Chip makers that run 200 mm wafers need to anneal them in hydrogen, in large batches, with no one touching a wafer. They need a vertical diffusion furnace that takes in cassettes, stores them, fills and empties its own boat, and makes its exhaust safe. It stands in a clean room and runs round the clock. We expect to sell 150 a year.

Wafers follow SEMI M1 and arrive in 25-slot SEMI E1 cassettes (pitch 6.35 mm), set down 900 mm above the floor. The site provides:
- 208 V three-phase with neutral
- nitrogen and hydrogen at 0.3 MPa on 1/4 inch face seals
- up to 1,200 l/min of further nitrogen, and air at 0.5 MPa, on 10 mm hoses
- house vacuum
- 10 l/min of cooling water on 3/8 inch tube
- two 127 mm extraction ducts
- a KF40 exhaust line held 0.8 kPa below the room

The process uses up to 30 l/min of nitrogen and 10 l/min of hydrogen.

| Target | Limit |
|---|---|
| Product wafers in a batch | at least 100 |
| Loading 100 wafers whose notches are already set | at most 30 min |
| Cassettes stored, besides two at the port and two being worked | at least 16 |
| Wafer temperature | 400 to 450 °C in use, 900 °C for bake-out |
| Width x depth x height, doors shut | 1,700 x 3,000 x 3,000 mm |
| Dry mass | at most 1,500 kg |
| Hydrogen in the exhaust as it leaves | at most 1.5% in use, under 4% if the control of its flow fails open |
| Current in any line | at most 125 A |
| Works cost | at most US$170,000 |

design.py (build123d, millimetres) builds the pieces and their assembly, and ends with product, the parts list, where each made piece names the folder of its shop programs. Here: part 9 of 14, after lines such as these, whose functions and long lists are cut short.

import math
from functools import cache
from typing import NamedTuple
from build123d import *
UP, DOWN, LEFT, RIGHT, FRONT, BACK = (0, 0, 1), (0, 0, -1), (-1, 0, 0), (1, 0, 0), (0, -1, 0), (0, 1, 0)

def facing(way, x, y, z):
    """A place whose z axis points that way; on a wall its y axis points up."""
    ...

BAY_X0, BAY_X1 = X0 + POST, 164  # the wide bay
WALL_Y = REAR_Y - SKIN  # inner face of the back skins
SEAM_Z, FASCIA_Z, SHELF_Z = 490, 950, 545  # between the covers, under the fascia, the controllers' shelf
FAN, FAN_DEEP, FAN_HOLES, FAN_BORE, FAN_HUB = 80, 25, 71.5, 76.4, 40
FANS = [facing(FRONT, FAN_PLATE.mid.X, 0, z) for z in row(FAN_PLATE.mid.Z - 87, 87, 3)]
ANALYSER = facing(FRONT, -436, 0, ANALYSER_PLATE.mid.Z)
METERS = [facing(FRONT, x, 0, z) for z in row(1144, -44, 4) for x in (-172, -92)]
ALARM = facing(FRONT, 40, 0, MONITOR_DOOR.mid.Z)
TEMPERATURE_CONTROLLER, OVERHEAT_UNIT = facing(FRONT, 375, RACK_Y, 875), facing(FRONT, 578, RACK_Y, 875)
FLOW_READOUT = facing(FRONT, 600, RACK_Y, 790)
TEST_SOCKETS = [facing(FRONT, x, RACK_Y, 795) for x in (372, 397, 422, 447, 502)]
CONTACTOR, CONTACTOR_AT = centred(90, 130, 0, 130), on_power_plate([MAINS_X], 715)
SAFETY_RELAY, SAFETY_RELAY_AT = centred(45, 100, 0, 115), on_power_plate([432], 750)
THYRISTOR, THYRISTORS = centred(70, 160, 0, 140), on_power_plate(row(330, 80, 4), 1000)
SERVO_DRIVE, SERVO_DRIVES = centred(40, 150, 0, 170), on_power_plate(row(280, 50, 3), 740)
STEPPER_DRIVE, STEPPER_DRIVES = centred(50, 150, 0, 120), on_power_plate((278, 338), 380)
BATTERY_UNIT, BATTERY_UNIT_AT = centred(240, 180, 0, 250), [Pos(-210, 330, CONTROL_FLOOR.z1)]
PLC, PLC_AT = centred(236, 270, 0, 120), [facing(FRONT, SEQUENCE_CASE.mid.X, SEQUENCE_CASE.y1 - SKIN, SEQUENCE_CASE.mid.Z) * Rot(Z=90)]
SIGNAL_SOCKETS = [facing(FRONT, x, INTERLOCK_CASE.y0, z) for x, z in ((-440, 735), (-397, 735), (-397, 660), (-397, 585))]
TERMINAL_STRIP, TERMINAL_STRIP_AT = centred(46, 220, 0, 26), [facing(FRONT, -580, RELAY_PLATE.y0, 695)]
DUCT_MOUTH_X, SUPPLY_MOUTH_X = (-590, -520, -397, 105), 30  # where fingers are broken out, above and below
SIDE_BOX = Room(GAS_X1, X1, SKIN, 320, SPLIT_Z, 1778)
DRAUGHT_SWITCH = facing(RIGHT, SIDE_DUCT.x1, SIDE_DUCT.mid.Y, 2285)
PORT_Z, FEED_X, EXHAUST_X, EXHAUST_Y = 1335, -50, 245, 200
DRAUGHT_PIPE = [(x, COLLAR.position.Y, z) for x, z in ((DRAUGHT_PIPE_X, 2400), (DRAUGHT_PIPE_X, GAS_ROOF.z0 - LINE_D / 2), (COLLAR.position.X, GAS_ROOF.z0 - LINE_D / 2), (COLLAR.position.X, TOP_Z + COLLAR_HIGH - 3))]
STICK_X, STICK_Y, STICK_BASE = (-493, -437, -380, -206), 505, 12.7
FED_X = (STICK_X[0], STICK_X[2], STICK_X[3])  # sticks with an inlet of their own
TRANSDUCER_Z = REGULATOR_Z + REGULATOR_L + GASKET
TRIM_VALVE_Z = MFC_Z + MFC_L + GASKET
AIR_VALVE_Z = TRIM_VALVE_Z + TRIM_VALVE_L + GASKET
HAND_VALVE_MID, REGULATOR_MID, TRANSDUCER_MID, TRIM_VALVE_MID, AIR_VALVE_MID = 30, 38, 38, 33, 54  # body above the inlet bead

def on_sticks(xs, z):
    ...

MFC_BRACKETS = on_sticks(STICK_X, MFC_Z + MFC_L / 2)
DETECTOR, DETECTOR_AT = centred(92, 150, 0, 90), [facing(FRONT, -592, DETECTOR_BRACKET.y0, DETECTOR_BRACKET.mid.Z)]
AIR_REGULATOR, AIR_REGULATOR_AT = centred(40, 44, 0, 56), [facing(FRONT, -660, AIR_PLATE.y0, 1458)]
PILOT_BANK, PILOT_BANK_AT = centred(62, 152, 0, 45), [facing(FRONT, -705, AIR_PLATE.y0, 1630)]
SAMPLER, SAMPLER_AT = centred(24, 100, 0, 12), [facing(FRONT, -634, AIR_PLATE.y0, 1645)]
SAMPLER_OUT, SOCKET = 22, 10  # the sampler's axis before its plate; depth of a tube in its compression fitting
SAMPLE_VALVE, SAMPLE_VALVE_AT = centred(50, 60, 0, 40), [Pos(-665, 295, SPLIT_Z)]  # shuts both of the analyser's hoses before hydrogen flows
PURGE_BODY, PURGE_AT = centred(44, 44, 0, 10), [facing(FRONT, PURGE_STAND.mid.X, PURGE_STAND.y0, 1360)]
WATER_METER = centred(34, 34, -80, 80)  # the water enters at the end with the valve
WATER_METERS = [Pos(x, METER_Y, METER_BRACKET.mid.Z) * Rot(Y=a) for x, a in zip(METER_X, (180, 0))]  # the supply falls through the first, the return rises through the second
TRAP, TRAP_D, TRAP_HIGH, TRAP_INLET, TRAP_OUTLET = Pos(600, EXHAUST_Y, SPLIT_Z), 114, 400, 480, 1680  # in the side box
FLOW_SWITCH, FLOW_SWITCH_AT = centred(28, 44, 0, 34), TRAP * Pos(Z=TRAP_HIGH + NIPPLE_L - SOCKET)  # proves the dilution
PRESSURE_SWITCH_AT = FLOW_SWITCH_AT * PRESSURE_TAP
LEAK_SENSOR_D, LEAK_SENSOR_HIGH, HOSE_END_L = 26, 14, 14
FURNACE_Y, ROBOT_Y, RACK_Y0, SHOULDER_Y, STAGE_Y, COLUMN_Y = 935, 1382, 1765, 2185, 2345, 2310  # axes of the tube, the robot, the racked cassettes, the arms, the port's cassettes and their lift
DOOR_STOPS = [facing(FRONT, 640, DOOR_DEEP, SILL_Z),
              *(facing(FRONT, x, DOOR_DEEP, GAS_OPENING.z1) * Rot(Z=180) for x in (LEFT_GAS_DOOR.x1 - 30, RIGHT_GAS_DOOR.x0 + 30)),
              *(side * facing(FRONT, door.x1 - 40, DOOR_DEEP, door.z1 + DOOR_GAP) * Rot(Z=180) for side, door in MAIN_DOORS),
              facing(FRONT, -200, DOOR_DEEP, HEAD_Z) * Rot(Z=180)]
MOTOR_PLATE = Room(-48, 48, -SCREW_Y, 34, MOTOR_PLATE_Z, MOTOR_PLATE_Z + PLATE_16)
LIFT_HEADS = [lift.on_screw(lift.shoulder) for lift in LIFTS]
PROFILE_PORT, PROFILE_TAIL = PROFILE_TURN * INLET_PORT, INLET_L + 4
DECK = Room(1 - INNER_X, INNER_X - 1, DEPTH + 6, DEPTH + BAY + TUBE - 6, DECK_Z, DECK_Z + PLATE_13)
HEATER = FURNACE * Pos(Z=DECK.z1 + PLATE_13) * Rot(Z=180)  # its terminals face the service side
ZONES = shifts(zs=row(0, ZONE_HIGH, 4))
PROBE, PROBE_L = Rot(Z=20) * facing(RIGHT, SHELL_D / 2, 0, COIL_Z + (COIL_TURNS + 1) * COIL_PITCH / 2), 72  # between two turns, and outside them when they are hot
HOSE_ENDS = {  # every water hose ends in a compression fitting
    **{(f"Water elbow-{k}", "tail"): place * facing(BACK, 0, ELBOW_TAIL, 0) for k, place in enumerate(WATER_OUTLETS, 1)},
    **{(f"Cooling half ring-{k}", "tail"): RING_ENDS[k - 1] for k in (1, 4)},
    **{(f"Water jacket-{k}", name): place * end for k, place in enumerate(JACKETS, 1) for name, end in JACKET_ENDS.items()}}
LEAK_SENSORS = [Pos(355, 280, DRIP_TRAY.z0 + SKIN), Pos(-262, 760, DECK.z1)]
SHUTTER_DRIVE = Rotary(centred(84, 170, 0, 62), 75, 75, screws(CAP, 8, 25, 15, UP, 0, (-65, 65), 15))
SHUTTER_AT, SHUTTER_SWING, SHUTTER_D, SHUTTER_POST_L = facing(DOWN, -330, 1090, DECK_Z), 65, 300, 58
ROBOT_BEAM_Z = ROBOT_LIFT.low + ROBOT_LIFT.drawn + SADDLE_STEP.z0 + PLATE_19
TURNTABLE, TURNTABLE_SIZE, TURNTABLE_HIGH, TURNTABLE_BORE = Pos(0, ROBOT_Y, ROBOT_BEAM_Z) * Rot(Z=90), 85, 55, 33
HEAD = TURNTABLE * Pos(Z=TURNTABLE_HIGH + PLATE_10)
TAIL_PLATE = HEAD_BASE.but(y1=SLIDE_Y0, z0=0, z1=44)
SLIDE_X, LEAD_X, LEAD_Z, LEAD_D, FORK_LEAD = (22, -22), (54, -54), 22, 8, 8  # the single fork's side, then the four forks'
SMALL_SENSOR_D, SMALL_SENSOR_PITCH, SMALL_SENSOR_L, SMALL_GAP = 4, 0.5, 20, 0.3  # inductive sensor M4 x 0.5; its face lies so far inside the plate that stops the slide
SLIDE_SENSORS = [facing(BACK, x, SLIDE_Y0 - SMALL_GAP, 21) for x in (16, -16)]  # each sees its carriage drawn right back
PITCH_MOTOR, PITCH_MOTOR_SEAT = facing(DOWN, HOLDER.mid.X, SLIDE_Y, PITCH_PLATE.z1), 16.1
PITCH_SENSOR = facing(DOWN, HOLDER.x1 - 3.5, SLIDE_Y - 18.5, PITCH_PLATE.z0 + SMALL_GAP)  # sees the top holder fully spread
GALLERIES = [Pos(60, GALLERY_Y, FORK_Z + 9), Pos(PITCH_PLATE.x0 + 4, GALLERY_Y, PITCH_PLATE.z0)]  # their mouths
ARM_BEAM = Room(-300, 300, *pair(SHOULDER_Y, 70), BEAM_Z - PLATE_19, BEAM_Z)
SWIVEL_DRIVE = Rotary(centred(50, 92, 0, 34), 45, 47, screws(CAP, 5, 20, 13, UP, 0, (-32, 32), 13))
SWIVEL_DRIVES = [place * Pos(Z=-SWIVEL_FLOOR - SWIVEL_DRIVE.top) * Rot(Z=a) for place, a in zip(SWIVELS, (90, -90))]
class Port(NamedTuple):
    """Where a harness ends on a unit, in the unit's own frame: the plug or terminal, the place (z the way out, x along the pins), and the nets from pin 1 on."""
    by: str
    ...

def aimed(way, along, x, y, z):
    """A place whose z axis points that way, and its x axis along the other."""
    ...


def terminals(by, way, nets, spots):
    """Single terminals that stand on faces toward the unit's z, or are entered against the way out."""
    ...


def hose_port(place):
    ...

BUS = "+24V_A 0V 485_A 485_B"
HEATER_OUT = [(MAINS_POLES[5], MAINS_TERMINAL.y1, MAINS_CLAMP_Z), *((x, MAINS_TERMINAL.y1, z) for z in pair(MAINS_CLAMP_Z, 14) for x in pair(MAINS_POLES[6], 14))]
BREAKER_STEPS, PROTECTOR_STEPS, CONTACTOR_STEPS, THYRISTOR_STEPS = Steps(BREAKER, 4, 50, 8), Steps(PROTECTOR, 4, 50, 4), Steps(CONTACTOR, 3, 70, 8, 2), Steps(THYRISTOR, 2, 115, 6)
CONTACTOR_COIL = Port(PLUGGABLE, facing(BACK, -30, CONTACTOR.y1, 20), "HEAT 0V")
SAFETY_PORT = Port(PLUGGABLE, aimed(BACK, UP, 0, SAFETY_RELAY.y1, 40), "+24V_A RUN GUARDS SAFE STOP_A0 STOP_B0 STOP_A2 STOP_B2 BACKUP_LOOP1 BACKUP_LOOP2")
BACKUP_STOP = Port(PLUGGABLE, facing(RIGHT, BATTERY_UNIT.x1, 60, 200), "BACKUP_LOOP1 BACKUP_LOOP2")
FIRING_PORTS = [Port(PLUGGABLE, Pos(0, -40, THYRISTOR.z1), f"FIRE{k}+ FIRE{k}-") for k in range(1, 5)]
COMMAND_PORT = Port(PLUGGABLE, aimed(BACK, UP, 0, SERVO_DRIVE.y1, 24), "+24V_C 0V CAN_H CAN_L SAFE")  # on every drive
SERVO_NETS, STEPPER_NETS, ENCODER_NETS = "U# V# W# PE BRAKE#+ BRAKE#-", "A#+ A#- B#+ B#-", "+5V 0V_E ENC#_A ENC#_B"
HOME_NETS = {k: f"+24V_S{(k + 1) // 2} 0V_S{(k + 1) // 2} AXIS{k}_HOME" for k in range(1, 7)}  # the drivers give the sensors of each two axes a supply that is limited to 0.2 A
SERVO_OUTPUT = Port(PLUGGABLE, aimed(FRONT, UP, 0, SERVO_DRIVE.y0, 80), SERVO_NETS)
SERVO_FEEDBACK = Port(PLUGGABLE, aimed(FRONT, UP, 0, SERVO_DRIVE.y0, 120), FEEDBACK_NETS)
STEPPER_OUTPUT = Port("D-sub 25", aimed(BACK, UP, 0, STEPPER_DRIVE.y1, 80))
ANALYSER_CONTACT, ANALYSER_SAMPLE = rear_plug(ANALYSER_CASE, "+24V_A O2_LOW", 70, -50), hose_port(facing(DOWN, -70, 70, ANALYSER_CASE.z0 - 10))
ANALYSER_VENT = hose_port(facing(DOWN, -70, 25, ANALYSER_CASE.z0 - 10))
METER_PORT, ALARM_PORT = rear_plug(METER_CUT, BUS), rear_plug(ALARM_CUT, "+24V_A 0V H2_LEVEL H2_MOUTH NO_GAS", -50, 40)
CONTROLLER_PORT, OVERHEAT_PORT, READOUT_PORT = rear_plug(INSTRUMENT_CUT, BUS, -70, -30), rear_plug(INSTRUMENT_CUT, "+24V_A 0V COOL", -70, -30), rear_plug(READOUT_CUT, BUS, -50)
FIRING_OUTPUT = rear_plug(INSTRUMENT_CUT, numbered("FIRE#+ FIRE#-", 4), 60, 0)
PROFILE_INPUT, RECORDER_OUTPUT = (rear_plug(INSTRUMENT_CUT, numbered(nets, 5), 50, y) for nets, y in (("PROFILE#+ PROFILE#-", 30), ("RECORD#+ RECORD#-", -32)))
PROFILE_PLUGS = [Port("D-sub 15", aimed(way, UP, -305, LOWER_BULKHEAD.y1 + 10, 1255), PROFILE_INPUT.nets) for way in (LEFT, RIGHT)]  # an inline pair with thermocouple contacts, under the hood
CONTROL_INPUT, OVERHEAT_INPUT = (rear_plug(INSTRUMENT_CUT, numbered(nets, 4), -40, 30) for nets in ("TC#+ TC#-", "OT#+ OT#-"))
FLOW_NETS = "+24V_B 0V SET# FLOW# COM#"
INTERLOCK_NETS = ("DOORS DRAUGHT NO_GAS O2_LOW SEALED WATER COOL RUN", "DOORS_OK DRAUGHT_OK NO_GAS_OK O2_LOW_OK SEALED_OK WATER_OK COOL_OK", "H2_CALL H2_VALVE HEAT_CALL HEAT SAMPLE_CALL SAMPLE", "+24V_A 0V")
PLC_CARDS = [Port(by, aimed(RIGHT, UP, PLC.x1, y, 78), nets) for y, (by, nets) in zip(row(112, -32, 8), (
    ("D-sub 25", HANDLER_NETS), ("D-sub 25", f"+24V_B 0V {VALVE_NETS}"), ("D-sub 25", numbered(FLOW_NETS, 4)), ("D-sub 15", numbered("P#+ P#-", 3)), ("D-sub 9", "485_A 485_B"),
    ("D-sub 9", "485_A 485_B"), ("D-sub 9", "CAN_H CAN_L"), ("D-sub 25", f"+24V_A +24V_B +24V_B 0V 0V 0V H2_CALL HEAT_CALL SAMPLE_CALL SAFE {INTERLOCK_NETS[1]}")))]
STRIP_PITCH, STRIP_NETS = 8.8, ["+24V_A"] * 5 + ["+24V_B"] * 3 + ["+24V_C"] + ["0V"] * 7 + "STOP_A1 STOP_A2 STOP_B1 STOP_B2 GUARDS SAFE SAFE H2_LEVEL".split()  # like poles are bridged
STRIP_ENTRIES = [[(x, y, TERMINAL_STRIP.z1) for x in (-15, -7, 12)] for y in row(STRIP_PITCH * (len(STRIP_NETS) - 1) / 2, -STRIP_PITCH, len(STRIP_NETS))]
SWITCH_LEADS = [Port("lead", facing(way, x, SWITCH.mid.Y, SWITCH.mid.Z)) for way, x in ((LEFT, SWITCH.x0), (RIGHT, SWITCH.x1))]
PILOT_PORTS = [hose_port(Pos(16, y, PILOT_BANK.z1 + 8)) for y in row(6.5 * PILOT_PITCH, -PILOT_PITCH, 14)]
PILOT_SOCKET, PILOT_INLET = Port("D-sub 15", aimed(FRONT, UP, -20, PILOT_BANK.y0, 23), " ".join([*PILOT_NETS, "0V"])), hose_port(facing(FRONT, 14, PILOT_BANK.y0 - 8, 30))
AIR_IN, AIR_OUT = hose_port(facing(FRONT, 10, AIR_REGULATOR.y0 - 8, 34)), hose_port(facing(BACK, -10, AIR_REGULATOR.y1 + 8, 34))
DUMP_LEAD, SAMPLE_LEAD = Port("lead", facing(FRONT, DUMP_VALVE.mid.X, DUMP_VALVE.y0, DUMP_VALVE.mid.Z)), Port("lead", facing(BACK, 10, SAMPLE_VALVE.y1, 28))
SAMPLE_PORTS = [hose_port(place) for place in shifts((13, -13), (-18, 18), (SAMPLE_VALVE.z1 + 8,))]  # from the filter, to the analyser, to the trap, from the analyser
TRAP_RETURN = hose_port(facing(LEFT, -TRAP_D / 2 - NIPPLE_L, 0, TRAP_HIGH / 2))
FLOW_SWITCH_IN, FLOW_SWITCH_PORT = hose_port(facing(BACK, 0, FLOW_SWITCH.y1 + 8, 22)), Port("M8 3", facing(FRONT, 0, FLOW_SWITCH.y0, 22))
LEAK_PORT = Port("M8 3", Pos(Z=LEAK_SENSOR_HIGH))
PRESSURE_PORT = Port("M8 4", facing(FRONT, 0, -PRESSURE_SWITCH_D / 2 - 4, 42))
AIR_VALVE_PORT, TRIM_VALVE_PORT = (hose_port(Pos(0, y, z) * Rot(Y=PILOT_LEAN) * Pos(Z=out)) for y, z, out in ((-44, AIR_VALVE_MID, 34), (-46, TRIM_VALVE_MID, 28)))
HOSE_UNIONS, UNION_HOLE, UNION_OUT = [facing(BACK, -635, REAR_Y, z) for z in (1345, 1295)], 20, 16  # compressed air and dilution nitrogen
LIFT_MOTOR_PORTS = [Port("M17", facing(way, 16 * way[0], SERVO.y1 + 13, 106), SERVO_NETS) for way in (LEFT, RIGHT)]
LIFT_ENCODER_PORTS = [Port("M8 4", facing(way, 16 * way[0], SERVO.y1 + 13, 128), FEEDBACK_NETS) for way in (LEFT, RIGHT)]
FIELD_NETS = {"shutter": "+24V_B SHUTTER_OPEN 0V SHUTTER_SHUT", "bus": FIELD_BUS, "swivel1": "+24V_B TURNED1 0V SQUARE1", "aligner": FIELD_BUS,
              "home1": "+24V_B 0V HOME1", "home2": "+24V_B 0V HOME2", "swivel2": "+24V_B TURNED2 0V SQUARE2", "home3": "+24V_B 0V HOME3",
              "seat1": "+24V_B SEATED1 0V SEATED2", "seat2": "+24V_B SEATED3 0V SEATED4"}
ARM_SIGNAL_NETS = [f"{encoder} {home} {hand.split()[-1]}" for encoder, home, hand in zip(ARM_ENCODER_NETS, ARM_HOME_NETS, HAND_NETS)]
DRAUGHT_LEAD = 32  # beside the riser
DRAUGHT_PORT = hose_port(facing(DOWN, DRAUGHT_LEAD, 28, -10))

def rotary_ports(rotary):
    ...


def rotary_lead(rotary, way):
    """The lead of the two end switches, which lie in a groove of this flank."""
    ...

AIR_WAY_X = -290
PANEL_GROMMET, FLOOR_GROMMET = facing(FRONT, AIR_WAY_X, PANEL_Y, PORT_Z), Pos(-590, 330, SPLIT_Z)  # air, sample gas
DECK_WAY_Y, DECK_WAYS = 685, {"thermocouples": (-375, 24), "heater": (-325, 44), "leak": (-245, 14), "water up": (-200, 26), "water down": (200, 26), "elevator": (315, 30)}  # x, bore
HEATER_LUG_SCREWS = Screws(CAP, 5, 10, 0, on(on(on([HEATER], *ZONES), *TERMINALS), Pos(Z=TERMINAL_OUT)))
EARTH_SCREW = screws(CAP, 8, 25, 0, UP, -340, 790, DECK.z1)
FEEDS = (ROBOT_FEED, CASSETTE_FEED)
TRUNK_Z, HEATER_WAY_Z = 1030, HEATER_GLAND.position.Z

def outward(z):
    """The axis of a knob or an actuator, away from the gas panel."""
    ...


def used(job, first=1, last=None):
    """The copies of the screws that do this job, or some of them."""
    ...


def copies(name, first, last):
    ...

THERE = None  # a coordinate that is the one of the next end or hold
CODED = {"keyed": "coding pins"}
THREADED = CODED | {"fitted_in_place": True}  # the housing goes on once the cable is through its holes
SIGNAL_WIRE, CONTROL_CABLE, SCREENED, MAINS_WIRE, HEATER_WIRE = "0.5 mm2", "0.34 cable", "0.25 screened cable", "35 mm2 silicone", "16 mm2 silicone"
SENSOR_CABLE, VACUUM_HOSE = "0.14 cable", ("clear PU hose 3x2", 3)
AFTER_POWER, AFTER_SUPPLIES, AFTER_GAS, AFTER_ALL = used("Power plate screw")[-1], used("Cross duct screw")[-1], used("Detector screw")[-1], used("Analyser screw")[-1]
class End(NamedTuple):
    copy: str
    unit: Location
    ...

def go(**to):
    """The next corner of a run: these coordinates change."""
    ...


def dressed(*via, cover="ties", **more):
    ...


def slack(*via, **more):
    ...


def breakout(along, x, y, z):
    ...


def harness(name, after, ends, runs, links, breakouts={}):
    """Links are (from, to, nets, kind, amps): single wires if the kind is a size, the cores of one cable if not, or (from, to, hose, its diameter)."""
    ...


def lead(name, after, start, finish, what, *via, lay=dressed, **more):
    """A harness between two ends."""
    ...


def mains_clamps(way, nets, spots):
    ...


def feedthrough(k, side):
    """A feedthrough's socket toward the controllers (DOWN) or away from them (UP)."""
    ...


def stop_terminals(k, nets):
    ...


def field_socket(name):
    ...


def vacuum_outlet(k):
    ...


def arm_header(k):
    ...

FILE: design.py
def control_loom():
    """From the terminal strip and the interlock unit through the ducts, past the controller and up the back, to all that takes 24 V."""
    ends = {"strip": End("Terminal strip-1", TERMINAL_STRIP_AT[0], terminals("ferrule", UP, " ".join(f"{net} {net}" for net in STRIP_NETS), [entry for pole in STRIP_ENTRIES for entry in pole[:2]])),
            "alarm": End("Gas alarm unit-1", ALARM, ALARM_PORT, CODED), "analyser": End("Oxygen analyser-1", ANALYSER, ANALYSER_CONTACT),
            "controller": End("Temperature controller-1", TEMPERATURE_CONTROLLER, CONTROLLER_PORT), "overheat": End("Overheat detector-1", OVERHEAT_UNIT, OVERHEAT_PORT, CODED),
            "readout": End("Flow readout-1", FLOW_READOUT, READOUT_PORT), "relay": End("Safety relay-1", SAFETY_RELAY_AT[0], SAFETY_PORT), "coil": End("Heater contactor-1", CONTACTOR_AT[0], CONTACTOR_COIL, CODED),
            "backup": End("Backup supply-1", BATTERY_UNIT_AT[0], BACKUP_STOP)}
    ends |= {name: feedthrough(k, DOWN) for k, name in enumerate(("flow", "valves", "pressure", "switches", "main"))}
    ends |= {name: End(f"Signal socket-{k + 1}", SIGNAL_SOCKETS[k], Port("Mini-Fit 2x8", aimed(UP, FRONT, 0, 0, 8), INTERLOCK_NETS[k]), {"keyed": "blanked cavities"})
             for k, name in enumerate(("inputs", "reports", "calls", "interlock"))}
    ends |= {f"card{k}": End("Sequence controller-1", PLC_AT[0], card, CODED) for k, card in enumerate(PLC_CARDS, 1)}
    ends |= {f"meter{k}": End(f"Pressure display-{k}", place, METER_PORT) for k, place in enumerate(METERS[:3], 1)}
    ends |= {f"fan{k}": End(f"Fan frame-{k}", place, Port("solder", aimed(DOWN, BACK, FAN / 2 - 3, 22, -FAN_DEEP), "+24V_A 0V"), {"pitch": 5}) for k, place in enumerate(FANS, 1)}
    ends |= {f"drive{k}": End(copy, place, COMMAND_PORT) for k, (copy, place) in enumerate(zip(copies("Servo amplifier", 1, 3)[::-1] + copies("Stepper driver", 1, 2), SERVO_DRIVES[::-1] + STEPPER_DRIVES), 1)}
    runs = [dressed("strip", go(y=70), go(z=600), go(y=THERE, z=580), go(z=THERE), "duct", cover="braid"),
            *(dressed(socket, go(y=THERE), go(x=DUCT_MOUTH_X[1], z=590), go(z=THERE), "duct", cover=None) for socket in ("inputs", "reports", "calls")),
            dressed("duct", go(x=THERE), go(z=THERE), "interlock", cover=None),
            dressed("duct", go(x=DUCT_MOUTH_X[3]), go(z=THERE), go(x=THERE), "cross duct", cover=None, **{"in": "Wire duct-1"}),
            dressed("cross duct", go(y=435), go(x=THERE, y=WALL_Y - 13, z=690), "riser1", "riser2", cover="braid"),
            dressed("cross duct", go(y=445), go(x=115, y=465), go(z=490), go(x=THERE, y=THERE, z=435), "backup loop1", go(z=360), go(x=-20, y=THERE, z=THERE), "backup", cover=None),
            dressed("riser1", go(z=815), go(x=THERE, y=450, z=855), go(y=THERE), "card8", cover="braid"),
            *(slack(f"card{k}", go(z=THERE), "cards") for k in range(1, 8)),
            slack("cards", go(x=200), go(x=THERE, y=THERE), "riser2", cover="braid"),
            slack("riser2", go(z=1020), go(y=510, z=1100), go(x=THERE, y=THERE, z=1170), "pressure"),
            slack("riser2", go(z=THERE), "trunk1", "trunk2", "trunk3", "trunk4", cover="braid"),
            slack("trunk2", go(x=THERE), "drop1", go(z=850), go(x=THERE, y=495, z=770), go(z=THERE), "main", cover="braid"),
            dressed("trunk3", go(x=-290), go(x=THERE, y=330, z=THERE), "analyser", cover="twisted"),
            *(slack("trunk4", go(x=-470), go(x=THERE, y=THERE), socket, cover="ties") for socket in ("flow", "valves")),
            dressed("trunk4", go(x=THERE), go(y=340, z=THERE), "fan way1", "fan way2", go(y=58), go(x=THERE, z=THERE), "fan1", go(y=50), go(z=THERE), "fan2", go(y=50), go(z=THERE), "fan3", cover="twisted"),
            dressed("riser2", go(z=TRUNK_Z), go(x=215, y=525), go(x=THERE, y=THERE), "plate side1", go(z=THERE), "plate1", cover="braid"),
            *(dressed("plate1", go(x=350), go(x=THERE, y=THERE), unit) for unit in ("drive1", "relay", "coil")),
            dressed("drive1", go(z=855), go(x=THERE), "drive2", go(z=855), go(x=THERE), "drive3", go(z=855), go(x=240), go(z=500), go(x=THERE), "drive4", go(z=495), go(x=THERE), "drive5", cover="twisted"),
            dressed("riser2", go(z=TRUNK_Z), go(y=430), go(x=THERE, y=330, z=THERE), "shelf1", "shelf2", cover="braid"),
            dressed("shelf1", go(y=220), go(x=THERE, y=THERE, z=1120), "switches", cover="braid"),
            dressed("shelf1", go(y=240), go(x=210), go(x=250, y=300, z=900), go(x=THERE, z=THERE), "controller", go(y=290), go(z=THERE), go(x=THERE), "readout"),
            dressed("shelf1", go(y=225), go(x=476), go(y=290), go(z=THERE), go(x=THERE), "overheat"),
            slack("shelf2", 275, go(y=60), go(x=150, y=50, z=1010), go(x=THERE, y=THERE, z=1085), "door1", cover="spiral"),
            dressed("door1", go(z=1185), go(x=THERE), go(y=150), go(z=THERE), "alarm"),
            dressed("door1", go(z=1185), go(x=THERE), go(y=115), go(z=THERE), "meter2", go(y=100), go(x=THERE), "meter1", go(y=100), go(z=THERE), "meter3")]
    wires = [("strip", "interlock", "+24V_A 0V", 0.3), ("strip", "card8", "+24V_A +24V_B +24V_B 0V 0V 0V SAFE", 1.8), ("reports", "card8", INTERLOCK_NETS[1], 0.01), ("calls", "card8", "H2_CALL HEAT_CALL SAMPLE_CALL", 0.6),
             ("calls", "valves", "H2_VALVE SAMPLE", 0.2), ("calls", "coil", "HEAT", 0.6), ("strip", "coil", "0V", 0.6), ("strip", "valves", "H2_LEVEL SAFE 0V 0V 0V", 0.3), ("main", "alarm", "H2_MOUTH", 0.02), ("main", "switches", "DECK_DRY", 0.05),
             ("inputs", "switches", "DOORS DRAUGHT WATER", 0.03), ("strip", "switches", "+24V_B +24V_B +24V_B 0V 0V STOP_A1 STOP_B1", 0.1), ("relay", "switches", "STOP_A0 STOP_B0", 0.05), ("inputs", "main", "SEALED", 0.03),
             ("strip", "main", "GUARDS STOP_A1 STOP_A2 STOP_B1 STOP_B2", 0.1), ("inputs", "alarm", "NO_GAS", 0.03), ("strip", "alarm", "+24V_A 0V H2_LEVEL", 0.5), ("inputs", "analyser", "O2_LOW", 0.03),
             ("strip", "analyser", "+24V_A", 0.03), ("inputs", "overheat", "COOL", 0.03), ("strip", "overheat", "+24V_A 0V", 0.4),
             ("inputs", "relay", "RUN", 0.03), ("strip", "relay", "+24V_A STOP_A2 STOP_B2 GUARDS SAFE", 0.2), ("strip", "controller", "+24V_A 0V", 1.1), ("controller", "readout", BUS, 0.4),
             ("strip", "meter2", "+24V_A 0V", 0.2), ("meter2", "meter1", BUS, 0.1), ("meter1", "meter3", BUS, 0.1), ("strip", "fan1", "+24V_A 0V", 0.3), ("fan1", "fan2", "+24V_A 0V", 0.2),
             ("fan2", "fan3", "+24V_A 0V", 0.1), ("strip", "drive1", "SAFE", 0.1), *((f"drive{k}", f"drive{k + 1}", "CAN_H CAN_L SAFE", 0.1) for k in range(1, 5))]
    links = [(start, finish, nets, "0.5 cable" if 2 < len(nets.split()) < 5 and start == "strip" else SIGNAL_WIRE, amps) for start, finish, nets, amps in wires]  # multicore only from the strip to the gas alarm unit
    links += [(start, f"drive{k}", "+24V_C 0V", "1 mm2", 4.6) for k, start in enumerate(("strip", "drive1", "drive2", "drive3", "drive4"), 1)]
    links += [("relay", "backup", BACKUP_STOP.nets, CONTROL_CABLE, 0.02)]
    links += [(f"card{k}", finish, card.nets, kind, amps) for k, (card, (finish, kind, amps)) in enumerate(zip(PLC_CARDS, (
        ("main", CONTROL_CABLE, 0.7), ("valves", CONTROL_CABLE, 0.3), ("flow", SCREENED, 0.2), ("pressure", SCREENED, 0.02), ("meter2", SCREENED, 0.05), ("controller", SCREENED, 0.05), ("drive1", SCREENED, 0.05))), 1)]
    return harness("Control loom", AFTER_ALL, ends, runs, links,
                   {"duct": breakout(RIGHT, -480, 144, 529), "cross duct": breakout(BACK, BAY_X1 - 2, 395, SHELF_Z + 22), "cards": breakout(RIGHT, 125, ends["card1"].place.position.Y, 890)})


def rack_harnesses():
    controller = ("Temperature controller-1", TEMPERATURE_CONTROLLER)
    units = {f"zone{k} unit": End(f"Thyristor unit-{k}", place, port, CODED) for k, (place, port) in enumerate(zip(THYRISTORS, FIRING_PORTS), 1)}
    yield harness("Firing leads", AFTER_ALL, {"controller": End(*controller, FIRING_OUTPUT), **units},
                  [dressed("controller", go(y=THERE), "split"), *(dressed("split", go(z=THERE), go(x=THERE, y=350), unit, cover="twisted") for unit in units)],
                  [("controller", name, unit.port.nets, SIGNAL_WIRE, 0.02) for name, unit in units.items()], {"split": breakout(UP, 435, 320, 925)})
    tests = {f"socket{k}": End(f"Test socket-{k}", place, Port("solder", facing(DOWN, 0, 0, -18)), {"pitch": 6}) for k, place in enumerate(TEST_SOCKETS, 1)}
    yield harness("Recorder leads", AFTER_ALL, {"controller": End(*controller, RECORDER_OUTPUT, CODED), **tests},
                  [dressed("controller", go(y=300), go(z=THERE), "split"), *(dressed("split", go(y=150), go(x=THERE, y=115, z=THERE), test, cover="twisted") for test in tests)],
                  [("controller", f"socket{k}", f"RECORD{k}+ RECORD{k}-", "0.25 mm2 PTFE", 0.001) for k in range(1, 6)], {"split": breakout(FRONT, 425, 180, 805)})


def gas_looms():
    flow = {f"controller{k}": End(f"Flow controller-{k}", place * outward(0), Port("D-sub 9", aimed(UP, BACK, 0, 0, 116), FLOW_NETS), CODED).named(k) for k, place in enumerate(MFC_BRACKETS, 1)}
    yield harness("Flow loom", AFTER_GAS, {"floor": feedthrough(0, UP), **flow},
                  [dressed("floor", go(z=1315), go(x=THERE, y=THERE, z=1370), "wide clip1", "wide clip2", "wide clip3", go(z=1785), go(y=528, z=THERE), go(x=-350), "flow1"),
                   slack("flow1", go(x=-255), go(x=-250, y=430, z=1700), go(x=-290, y=THERE, z=THERE), "loop", cover="ties"),
                   *(slack("loop", go(x=x), go(x=THERE, y=290, z=1660), go(y=300, z=THERE), f"controller{k}") for k, x in enumerate(STICK_X[:3], 1)),
                   dressed("flow1", "flow2", cover=None), slack("flow2", go(x=-70), go(y=450, z=1690), go(x=-150, y=330, z=1650), go(x=THERE, y=290, z=THERE), "controller4")],
                  [("floor", name, end.port.nets, SCREENED, 0.2) for name, end in flow.items()], {"loop": breakout(LEFT, -335, 350, 1570)})
    sensors = {f"sensor{k}": End(copy, place, Port("lead", outward(TRANSDUCER_MID) * Pos(Z=62)))
               for k, (copy, place) in enumerate(zip(("Branch transducer-1", *copies("Pressure transducer", 1, 2)), on_sticks(FED_X, TRANSDUCER_Z)), 1)}
    yield harness("Pressure loom", AFTER_GAS, {"floor": feedthrough(2, UP), **sensors},
                  [dressed("floor", go(z=1325), go(x=THERE, y=THERE, z=1400), "cable clip1", "cable clip2", go(z=1615), go(y=532, z=THERE), "pressure1", "pressure2", "pressure3", "pressure4"),
                   slack("pressure3", go(x=-300), go(x=-315, y=470, z=1490), go(x=-265, y=395), go(x=-250, y=380, z=1600), go(x=THERE, y=385, z=THERE), "sensor3"),
                   dressed("pressure4", go(x=-432), go(y=490, z=1550), go(y=375), go(x=THERE, z=THERE), "sensor2", cover=None),
                   slack("pressure4", go(x=-520, y=515), go(x=-550, y=470, z=1600), go(x=-530, y=390), go(x=THERE, z=THERE), "sensor1")],
                  [("floor", f"sensor{k}", f"P{k}+ P{k}-", SCREENED, 0.02) for k in (1, 2, 3)])
    yield harness("Valve loom", AFTER_GAS, {"floor": feedthrough(1, UP), "bank": End("Pilot valve bank-1", PILOT_BANK_AT[0], PILOT_SOCKET),
                                            "detector": End("Hydrogen detector-1", DETECTOR_AT[0], Port("lead", facing(FRONT, 0, DETECTOR.y0 - 62, 55))),
                                            "dump": End("Pilot valve bank-1", PILOT_BANK_AT[0], DUMP_LEAD), "sample": End("Sample valve-1", SAMPLE_VALVE_AT[0], SAMPLE_LEAD)},
                  [slack("floor", go(z=1370), go(x=THERE, y=THERE), "bank"), dressed("floor", go(z=1315), go(y=THERE, z=1370), "narrow clip1", "narrow clip2", "narrow clip3", cover=None),
                   slack("narrow clip3", go(z=1950), go(x=-620, y=370, z=1900), go(x=THERE, y=THERE, z=1950), "detector"),
                   dressed("floor", go(z=1345), go(x=THERE, y=THERE), "dump", cover=None),
                   dressed("floor", go(z=1325), go(x=THERE, y=420), go(y=370, z=THERE), "sample", cover=None)],
                  [("floor", "bank", PILOT_SOCKET.nets, "0.25 cable", 0.3), ("floor", "detector", "+24V_B 0V H2_LEVEL", "0.5 screened cable", 0.2),
                   ("floor", "dump", "SAFE 0V", CONTROL_CABLE, 0.1), ("floor", "sample", "SAMPLE 0V", CONTROL_CABLE, 0.2)])
    ends = {"floor": feedthrough(3, UP), "stop": stop_terminals(0, "STOP_A0 STOP_A1 STOP_B0 STOP_B1"), "draught": End("Draught switch-1", DRAUGHT_SWITCH, Port("ferrule", facing(DOWN, DRAUGHT_LEAD, 0, 0)), {"pitch": 4}),
            "left door": End("Door switch-1", DOOR_STOPS[1], SWITCH_LEADS[1]), "right door": End("Door switch-2", DOOR_STOPS[2], SWITCH_LEADS[0])}
    ends |= {f"meter{k}": End(f"Water meter-{k}", place, Port("lead", facing(FRONT, 0, WATER_METER.y0, 70))) for k, place in enumerate(WATER_METERS, 1)}
    ends |= {"leak": End("Leak sensor-1", LEAK_SENSORS[0], LEAK_PORT), "dilution": End("Dilution flow switch-1", FLOW_SWITCH_AT, FLOW_SWITCH_PORT),
             "pressure": End("Exhaust pressure switch-1", PRESSURE_SWITCH_AT, PRESSURE_PORT)}
    yield harness("Switch loom", used("Door switch screw", 8, 8)[0], ends,
                  [dressed("floor", go(z=1330), go(x=THERE, y=THERE, z=1390), "skin1", "skin2", "skin3", "skin4", "skin5", go(z=THERE), "roof1", "roof2"),
                   slack("skin1", go(z=1480), go(x=395, y=120, z=THERE), go(x=470), go(x=500, y=100, z=1430), go(x=THERE, y=110, z=THERE), "stop"),
                   *(dressed(f"skin{k}", go(z=THERE), go(x=THERE, y=190), f"meter{k}", cover=None) for k in (1, 2)),
                   dressed("floor", go(z=1380), go(x=THERE, y=THERE), "leak", cover=None),
                   dressed("skin1", go(z=1475), go(x=390, y=120, z=SIDE_BOX.mid.Z + 4), go(x=475), go(z=THERE), go(x=THERE), "dilution", cover=None),
                   dressed("skin1", go(z=1470), go(x=390, y=116, z=SIDE_BOX.mid.Z), go(x=THERE), go(z=THERE), "pressure", cover=None),
                   dressed("skin4", go(z=2200), go(x=385, y=THERE, z=2240), go(x=445), go(z=THERE), "draught", cover=None),
                   dressed("roof2", go(x=-20), go(x=0, y=THERE, z=THERE), "right door", cover=None), dressed("roof2", go(x=-175), go(y=THERE, z=THERE), "left door", cover=None)],
                  [("floor", "stop", ends["stop"].port.nets, CONTROL_CABLE, 0.1), ("floor", "draught", "+24V_B SUCTION", CONTROL_CABLE, 0.03), ("floor", "dilution", "SUCTION DILUTED", CONTROL_CABLE, 0.03),
                   ("floor", "pressure", "DILUTED DRAUGHT", CONTROL_CABLE, 0.03),
                   ("floor", "leak", "DECK_DRY 0V TRAY_DRY", CONTROL_CABLE, 0.05), ("floor", "meter1", "TRAY_DRY WATER_LINK", CONTROL_CABLE, 0.03),
                   ("floor", "meter2", "WATER_LINK WATER", CONTROL_CABLE, 0.03), ("floor", "left door", "+24V_B 0V DOOR_LINK", CONTROL_CABLE, 0.05), ("floor", "right door", "+24V_B 0V DOOR_LINK DOORS", CONTROL_CABLE, 0.05)])

def air_and_gas_hoses():
    pilot, hose, main = ("clear PU hose 4x2.5", 4), ("clear PFA hose 6x4", 6), ("clear PFA hose 10x8", 10)
    ports = {f"port{k}": End("Pilot valve bank-1", PILOT_BANK_AT[0], port) for k, port in enumerate(PILOT_PORTS, 1)}
    valves = [End(copy, place, port) for piece, z, port in (("Air valve", AIR_VALVE_Z, AIR_VALVE_PORT), ("Trim valve", TRIM_VALVE_Z, TRIM_VALVE_PORT))
              for copy, place in zip((f"{piece}-1", f"{piece}-2", f"Open {piece.lower()}-1", f"{piece}-3"), on_sticks(STICK_X, z))]
    runs = []
    for k, valve in enumerate(valves, 1):
        x, _, z = (valve.place * Pos(Z=36)).position
        runs += [slack(f"port{k}", go(y=322 - 4 * k), go(x=-670, z=1735), go(x=THERE, y=THERE, z=1765), "pilot1", go(z=1850), go(x=-590, y=THERE, z=z + 8), go(x=x, z=z), f"valve{k}")]
    yield harness("Pilot hoses", AFTER_GAS, dict(list(ports.items())[:len(valves)]) | {f"valve{k}": valve for k, valve in enumerate(valves, 1)}, runs, [(f"port{k}", f"valve{k}", *pilot) for k in range(1, 9)])
    actuators = [End(copy, place, port) for copy, place, rotary in (("Shutter actuator-1", SHUTTER_AT * Rot(Z=180), SHUTTER_DRIVE), *zip(copies("Swivel actuator", 1, 2), SWIVEL_DRIVES, [SWIVEL_DRIVE] * 2))
                 for port in rotary_ports(rotary)]
    switches = {"terminal": field_socket("shutter"), "switches": actuators[0]._replace(port=rotary_lead(SHUTTER_DRIVE, RIGHT))}
    yield harness("Actuator hoses", AFTER_GAS, dict(list(ports.items())[len(valves):]) | {f"actuator{k}": end for k, end in enumerate(actuators, 9)} | switches,
                  [*(slack(f"port{k}", go(y=262 + 4 * k), go(z=1520), go(x=THERE, y=THERE, z=1475), "main air1") for k in range(9, 15)),
                   slack("main air1", go(z=1370), go(x=-600, y=THERE, z=THERE), "air1", "air2", go(x=-335), go(x=-310, y=495), go(x=AIR_WAY_X, y=510), "furnace", cover="braid"),
                   *(slack("furnace", go(y=800), go(x=THERE, y=930, z=THERE), f"actuator{k}") for k in (9, 10)),
                   slack("furnace", go(y=690), go(x=THERE, y=THERE, z=1240), "main air down1", go(z=1020), go(x=THERE, z=940), "main air low1", "main air low2", go(z=200), go(x=THERE, y=690, z=THERE),
                         "tray air1", "tray air2", "tray air3", cover="braid"),
                   *(slack("tray air3", go(y=1540, z=140), go(x=-120, y=THERE, z=250), go(z=THERE), f"actuator{k}") for k in (11, 12)),
                   slack("tray air3", go(y=1540), go(x=-200, y=1620, z=165), go(x=-60, z=THERE), "swivel way1", cover="ties"),
                   *(slack("swivel way1", go(x=110, z=95), go(y=THERE, z=THERE), f"actuator{k}") for k in (13, 14)),
                   dressed("furnace", go(y=720), go(x=-392, y=960, z=THERE), go(y=THERE), "switches", cover=None),
                   dressed("tray air2", go(y=1210), go(z=175), go(x=THERE, y=THERE), "terminal", cover=None)],
                  [*((f"port{k}", f"actuator{k}", *pilot) for k in range(9, 15)), ("terminal", "switches", FIELD_NETS["shutter"], SENSOR_CABLE, 0.05)],
                  {"furnace": breakout(BACK, AIR_WAY_X, 640, PORT_Z)})
    air, nitrogen = (End(f"Hose union-{k}", place, hose_port(facing(DOWN, 0, 0, -UNION_OUT))) for k, place in enumerate(HOSE_UNIONS, 1))
    regulator, purge = ("Air regulator-1", AIR_REGULATOR_AT[0]), ("Purge regulator-1", PURGE_AT[0])
    yield lead("Air supply hose", AFTER_GAS, air, End(*regulator, AIR_IN), main, go(y=480), go(x=THERE, y=THERE, z=1350), lay=slack)
    yield lead("Valve bank hose", AFTER_GAS, End(*regulator, AIR_OUT), End("Pilot valve bank-1", PILOT_BANK_AT[0], PILOT_INLET), hose, go(z=1505), go(x=THERE, y=THERE, z=1530), lay=slack)
    yield lead("Dilution supply hose", AFTER_GAS, nitrogen, End(*purge, hose_port(facing(LEFT, -36, -10, 20))), main, go(y=380), go(x=-500, z=1292), go(x=-130), go(x=-70, y=THERE, z=THERE), lay=slack)
    yield lead("Dilution hose", AFTER_GAS, End(*purge, hose_port(facing(RIGHT, 36, 0, 34))), End("Dilution flow switch-1", FLOW_SWITCH_AT, FLOW_SWITCH_IN), main,
               go(x=140), go(x=320, y=300, z=1520), go(x=490), go(x=520, z=THERE), go(x=THERE), lay=slack)
    yield lead("Draught hose", AFTER_ALL, End("Draught pipe-1", Pos(), hose_port(facing(DOWN, *DRAUGHT_PIPE[0]))), End("Draught switch-1", DRAUGHT_SWITCH, DRAUGHT_PORT), hose,
               go(z=THERE), go(x=360, y=THERE), lay=slack)
    # The analyser's pump draws the sample through one seat of the valve, and sends it through the other into the diluted exhaust
    valve = [End("Sample valve-1", SAMPLE_VALVE_AT[0], port) for port in SAMPLE_PORTS]
    x, y, _ = FLOOR_GROMMET.position
    yield lead("Sample hose", AFTER_GAS, End("Sample filter-1", SAMPLER_AT[0], hose_port(facing(BACK, 0, SAMPLER.y1, SAMPLER_OUT))), valve[0], hose,
               go(z=1750), go(x=-570, y=330), go(x=-585, y=290, z=1520), go(x=THERE, y=THERE, z=1390), lay=slack)
    yield lead("Analyser hose", AFTER_ALL, valve[1], End("Oxygen analyser-1", ANALYSER, ANALYSER_SAMPLE), hose, go(z=1350), go(x=x - 2, y=y - 3), go(z=1170), go(x=THERE, y=320, z=THERE), lay=slack)
    yield lead("Analyser vent hose", AFTER_ALL, valve[3], End("Oxygen analyser-1", ANALYSER, ANALYSER_VENT), hose, go(z=1380), go(x=x + 2, y=y + 3), go(z=1120), go(x=THERE, y=325, z=THERE), lay=slack)
    yield lead("Sample return hose", AFTER_GAS, valve[2], End("Exhaust trap-1", TRAP, TRAP_RETURN), hose, go(z=1365), go(x=-580, y=THERE), go(x=-480, z=THERE), "return1", "return2", "return3",
               go(x=240, z=1258), go(x=305, z=1330), go(z=1450), go(x=290, y=230, z=1513), go(x=310, y=303), go(x=460), go(x=475, y=THERE, z=THERE), lay=slack)


def furnace_harnesses():
    after = AFTER_ALL
    ends = {"neutral": mains_clamps(BACK, "PE ZONE_N ZONE_N ZONE_N ZONE_N", HEATER_OUT), "earth": End("Heater deck-1", EARTH_SCREW.places[0], Port("ring M8", aimed(FRONT, UP, 0, 0, 0)))}
    runs = [dressed("neutral", go(z=370), go(x=THERE, y=THERE, z=415), "neutral1", "neutral2", "neutral3", go(z=THERE), go(x=600, y=THERE), "units"),
            dressed("units", go(x=230), go(x=170, y=545, z=THERE), "heater way1", "heater way2", go(x=-170), go(x=-235, y=500), go(x=THERE), "heater gland", go(y=THERE), "deck"),
            dressed("deck", go(z=1510), go(x=THERE, y=745, z=DECK.z1 + 8), "earth", cover=None), dressed("deck", go(z=1495), go(y=THERE, z=1555), "zone1", "zone2", "zone3", "zone4")]
    links = [("neutral", "earth", "PE", HEATER_WIRE, 0)]
    for k, place in enumerate(THYRISTORS, 1):
        ends[f"unit{k}"] = End(f"Thyristor unit-{k}", place, THYRISTOR_STEPS.port(BACK, f"ZONE{k}"))
        for name, n in (("foot", 2 * k - 1), ("head", 2 * k)):
            ends[f"{name}{k}"] = End(f"Coil terminal-{n}", Pos(), Port("ring M5", aimed(FRONT, LEFT, *HEATER_LUG_SCREWS.places[n - 1].position)))
        runs += [dressed(f"unit{k}", go(z=THERE), "units", cover=None), dressed(f"zone{k}", go(z=THERE), go(x=THERE, y=720), f"head{k}", cover=None),
                 dressed(*((f"zone{k - 1}", go(z=THERE)) if k > 1 else ("deck", go(z=1495))), go(x=THERE, y=760, z=THERE), f"foot{k}", cover=None)]
        links += [(f"unit{k}", f"head{k}", f"ZONE{k}", HEATER_WIRE, 50), ("neutral", f"foot{k}", "ZONE_N", HEATER_WIRE, 50)]
    yield harness("Heater cables", after, ends, runs, links, {"units": breakout(LEFT, 285, ends["unit1"].place.position.Y, 1140), "deck": breakout(UP, DECK_WAYS["heater"][0], DECK_WAY_Y, DECK.z1 + 30)})
    probes = {f"probe{k}": End(f"Zone thermocouple-{k}", HEATER * zone * PROBE, Port("ferrule", Pos(Z=26)), {"pitch": 3}) for k, zone in enumerate(ZONES, 1)}
    yield harness("Thermocouple leads", after, {"control": End("Temperature controller-1", TEMPERATURE_CONTROLLER, CONTROL_INPUT, THREADED),
                                                "overheat": End("Overheat detector-1", OVERHEAT_UNIT, OVERHEAT_INPUT, THREADED), **probes,
                                                "profile": End("Temperature controller-1", TEMPERATURE_CONTROLLER, PROFILE_INPUT, THREADED),
                                                "tube": End("", Pos(), PROFILE_PLUGS[0], {"mates": "Profile lead.from"})},
                  [*(dressed(unit, go(y=THERE), "rack") for unit in ("control", "overheat", "profile")),
                   dressed("probes low1", go(z=THERE), "tube", cover=None),
                   dressed("rack", go(x=230), go(x=160, y=THERE, z=THERE), "under shelf1", "under shelf2", "under shelf3", go(x=THERE, z=935), go(y=670), go(y=THERE, z=1080), "probes low1",
                           go(z=1230), go(y=THERE, z=1340), "deck", go(z=1560), go(y=THERE, z=1660), "probes1", "probes2", "probes3", cover="braid"),
                   *(dressed(f"probes{k - 1}" if k > 1 else "deck", go(z=THERE), go(y=798), f"probe{k}", cover=None) for k in range(1, 5))],
                  [(unit, f"probe{k}", f"{net}{k}+ {net}{k}-", "0.14 type R compensating cable", 0.001) for k in range(1, 5) for unit, net in (("control", "TC"), ("overheat", "OT"))]
                  + [("profile", "tube", PROFILE_INPUT.nets, "0.14 type R compensating cable", 0.001)],
                  {"rack": breakout(LEFT, 275, 345, 905), "deck": breakout(UP, DECK_WAYS["thermocouples"][0], DECK_WAY_Y, DECK.z1 + 30)})
    # The probe's own ten compensating wires, 3 across together, pass its port before their contacts are pushed into the plug
    yield lead("Profile lead", after, End("", Pos(), PROFILE_PLUGS[1], {"mates": "Thermocouple leads.tube", "fitted_in_place": True}),
               End("Profile thermocouple-1", PROFILE_PORT, Port("lead", Pos(Z=PROFILE_TAIL))), (PROFILE_INPUT.nets, "0.08 mm2 PTFE", 0.001), go(x=-238), go(z=1312), go(y=798), cover="twisted")
    # The water cools the two seals first, then the lower and the upper half of the heater's shell
    hose = ("black rubber hose 14x9", 14)
    tails = [End(f"Hose end-{k}", place, hose_port(Pos(Z=HOSE_END_L))) for k, place in enumerate(HOSE_ENDS.values(), 1)]
    elbows, rings, feet, heads = tails[:2], tails[2:4], tails[4::2], tails[5::2]
    down, up = DECK_WAYS["water down"][0], DECK_WAYS["water up"][0]
    yield lead("Water supply hose", AFTER_GAS, elbows[0], rings[0], hose, go(y=700), go(x=THERE, y=THERE, z=2200), "water1", "water2", go(z=1620), go(y=DECK_WAY_Y, z=1480), go(z=1330), go(x=down - 100, y=630, z=THERE), go(x=THERE), lay=slack)
    yield lead("Jacket feed hose", AFTER_GAS, rings[1]._replace(more={"after": rings[1].copy}), heads[0], hose, go(y=645, z=1356), go(x=up, y=DECK_WAY_Y, z=1350), go(z=1500), go(x=THERE, y=720, z=THERE), lay=slack)
    yield lead("Jacket link hose", AFTER_GAS, feet[0], feet[1], hose, go(y=1170), go(z=THERE), lay=slack)
    yield lead("Water return hose", AFTER_GAS, heads[1], elbows[1], hose, go(y=700), go(x=-100, y=635, z=2300), go(x=100, z=2330), go(x=260, y=700), go(x=THERE, z=THERE), lay=slack)


def drive_harness():
    """From the amplifiers through the conduit to the main unit, along its tray, and up the masts to the motors and the chains."""
    ends = {f"amplifier{k}": End(f"Servo amplifier-{k}", place, SERVO_OUTPUT, THREADED).named(k) for k, place in enumerate(SERVO_DRIVES, 1)}
    ends |= {f"lift{k}": End(f"Lift motor-{k}", head * Pos(Z=MOTOR_PLATE.z1), LIFT_MOTOR_PORTS[k > 1]).named(k) for k, head in enumerate(LIFT_HEADS, 1)}
    ends |= {f"feedback{k}": End(f"Servo amplifier-{k}", place, SERVO_FEEDBACK, THREADED).named(k) for k, place in enumerate(SERVO_DRIVES, 1)}
    ends |= {f"encoder{k}": End(f"Lift motor-{k}", head * Pos(Z=MOTOR_PLATE.z1), LIFT_ENCODER_PORTS[k > 1]).named(k) for k, head in enumerate(LIFT_HEADS, 1)}
    ends |= {f"home{k}": End(copy, HEAD * place, Port("lead", facing(DOWN, 0, 0, -SMALL_SENSOR_L))) for k, (copy, place) in enumerate(zip(("Slide sensor-1", "Slide sensor-2", "Slide sensor-3"), [*SLIDE_SENSORS, PITCH_SENSOR]), 2)}
    ends |= {f"driver{k}": End(f"Stepper driver-{k}", place, STEPPER_OUTPUT, THREADED) for k, place in enumerate(STEPPER_DRIVES, 1)}
    ends |= {f"fork{k}": End(f"Fork motor-{k}", HEAD, Port("JST PH 4", facing(way, x + 21 * way[0], TAIL_PLATE.y0 - 40, LEAD_Z)), THREADED) for k, (x, way) in enumerate(zip(LEAD_X, (LEFT, RIGHT)), 1)}
    ends |= {"arm motors": arm_header(1), "arm encoders": arm_header(2), "vacuum1": vacuum_outlet(1), "vacuum2": vacuum_outlet(2)}
    ends |= {name: ends[name]._replace(more=ends[name].more | {"fitted_in_place": True}) for name in ("arm motors", "arm encoders")}
    ends |= {f"gallery{k}": End(copy, HEAD, hose_port(mouth)) for k, (copy, mouth) in enumerate(zip(("Single carriage-1", "Stack carriage-1"), GALLERIES), 1)}
    ends |= {"turn": End("Robot turn drive-1", TURNTABLE, Port("lead", facing(RIGHT, 21, -100, 20))), "pitch": End("Pitch motor-1", HEAD * PITCH_MOTOR, Port("JST PH 4", facing(DOWN, 0, 0, -32)), THREADED)}
    runs = [*(slack(f"{plug}{k}", go(x=place.position.X - 15, y=y, z=590), go(x=170, y=535, z=THERE), "conduit1") for k, place in enumerate(SERVO_DRIVES, 1) for plug, y in (("amplifier", 470), ("feedback", 430))),
            *(slack(f"driver{k}", go(y=480, z=555), go(x=170, y=535, z=THERE), "conduit1", cover="ties") for k in (1, 2)),
            slack("conduit1", go(x=-40, y=535), go(x=-280, y=490), go(y=470, z=THERE), "conduit gland", cover="conduit 29"),
            slack("conduit gland", go(y=700), go(x=-100, y=THERE), "elevator way1", "elevator way2", go(x=THERE), "elevator up1", cover="ties"),
            *(slack("elevator up1", go(z=1200), go(y=DECK_WAY_Y, z=1340), go(z=THERE), end) for end in ("lift1", "encoder1")),
            slack("conduit gland", go(y=715), go(z=780), go(y=THERE, z=660), "drives down1", "drives down2", go(z=230), go(x=THERE, y=680, z=THERE), "tray drives1", "tray drives2", "tray drives3", cover="braid"),
            slack("tray drives3", go(y=1490), go(x=-190, y=THERE, z=165), go(x=-70, z=THERE), "bay1", "bay2", go(x=310), go(x=THERE, y=THERE, z=130), "robot mast1", "robot mast2", "robot mast3", cover="braid"),
            slack("robot mast3", "robot mast4", "robot mast5", cover="ties"), *(slack("robot mast5", go(y=1525, z=THERE), go(x=THERE, y=1400), end) for end in ("lift2", "encoder2")),
            slack("tray drives3", "tray drives4", "tray drives5", go(y=2125), go(x=THERE), go(y=THERE, z=170), "stocker mast1", "stocker mast2", "stocker mast3", cover="braid"),
            slack("stocker mast3", "stocker mast4", "stocker mast5", "stocker mast6", cover="ties"), *(slack("stocker mast6", go(y=2060, z=THERE), go(x=THERE, y=2180), end) for end in ("lift3", "encoder3")),
            slack("robot anchor", go(z=ROBOT_BEAM_Z - 28), go(x=250, y=THERE), "robot beam1", cover="ties"),
            slack("robot beam1", go(x=150), go(x=110, y=ROBOT_Y + 80), go(x=THERE, z=THERE), "turn"),
            slack("robot beam1", go(x=140), go(x=110, y=ROBOT_Y, z=ROBOT_BEAM_Z - 130), go(x=0), go(z=THERE), "head1", "head2", cover="ties"),
            *(slack("head2", go(x=-TAIL_PLATE.y0 + 12), go(x=THERE, z=THERE), f"fork{k}") for k in (1, 2)),
            *(slack("head2", go(x=190, y=ROBOT_Y + aside), go(z=HEAD.position.Z + high), go(x=THERE, y=THERE), end) for end, aside, high in (("pitch", 0, 290), ("home4", -5, 305), ("gallery1", 15, 270), ("gallery2", -15, 275))),
            *(slack("head2", go(x=180), go(x=215, z=HEAD.position.Z + 30), go(x=195, y=THERE, z=HEAD.position.Z + 60), go(x=160, z=THERE), f"home{k}") for k in (2, 3)),
            *(slack(f"vacuum{k}", go(x=60), go(x=170, y=THERE, z=THERE), "bay2") for k in (1, 2)),
            slack("stocker anchor", go(z=ARM_BEAM.z0 - 14), go(x=-12), go(x=-20, y=THERE, z=THERE), "beam1"),
            *(slack("beam1", go(x=x), go(x=THERE, y=SHOULDER_Y + 22, z=THERE), header) for header, x in (("arm motors", -125), ("arm encoders", -100)))]
    for name, feed in zip(("robot", "stocker"), FEEDS):
        runs += [slack(f"{name} mast3", go(z=feed.fixed.position.Z + 100), go(x=THERE), f"{name} chain1"), slack(f"{name} chain1", round(feed.long) + 52, f"{name} anchor", chain=True)]
    links = [(f"amplifier{k}", f"lift{k}", ends[f"lift{k}"].port.nets, "0.5 screened cable", 2.6) for k in (1, 2, 3)]
    links += [(f"feedback{k}", f"encoder{k}", ends[f"encoder{k}"].port.nets, "0.14 screened twisted-pair cable", 0.15) for k in (1, 2, 3)]
    links += [(f"driver{1 + (k > 4)}", motor, STEPPER_NETS.replace("#", str(k)), f"{0.25 if amps > 1 else 0.14} robot cable", amps)
              for k, (motor, amps) in enumerate((("turn", 2), ("fork1", 1.7), ("fork2", 1.7), ("pitch", 0.7), ("arm motors", 1.4), ("arm motors", 1.4)), 1)]
    links += [("driver2", "arm encoders", nets, "0.14 robot cable", 0.05) for nets in ARM_SIGNAL_NETS]
    links += [("driver1", end, HOME_NETS[k], "0.14 robot cable", 0.03) for k, end in enumerate(("turn", "home2", "home3", "home4"), 1)]
    links += [(f"vacuum{k}", f"gallery{k}", *VACUUM_HOSE) for k in (1, 2)]
    return harness("Motor cables", AFTER_SUPPLIES, ends, runs, links)
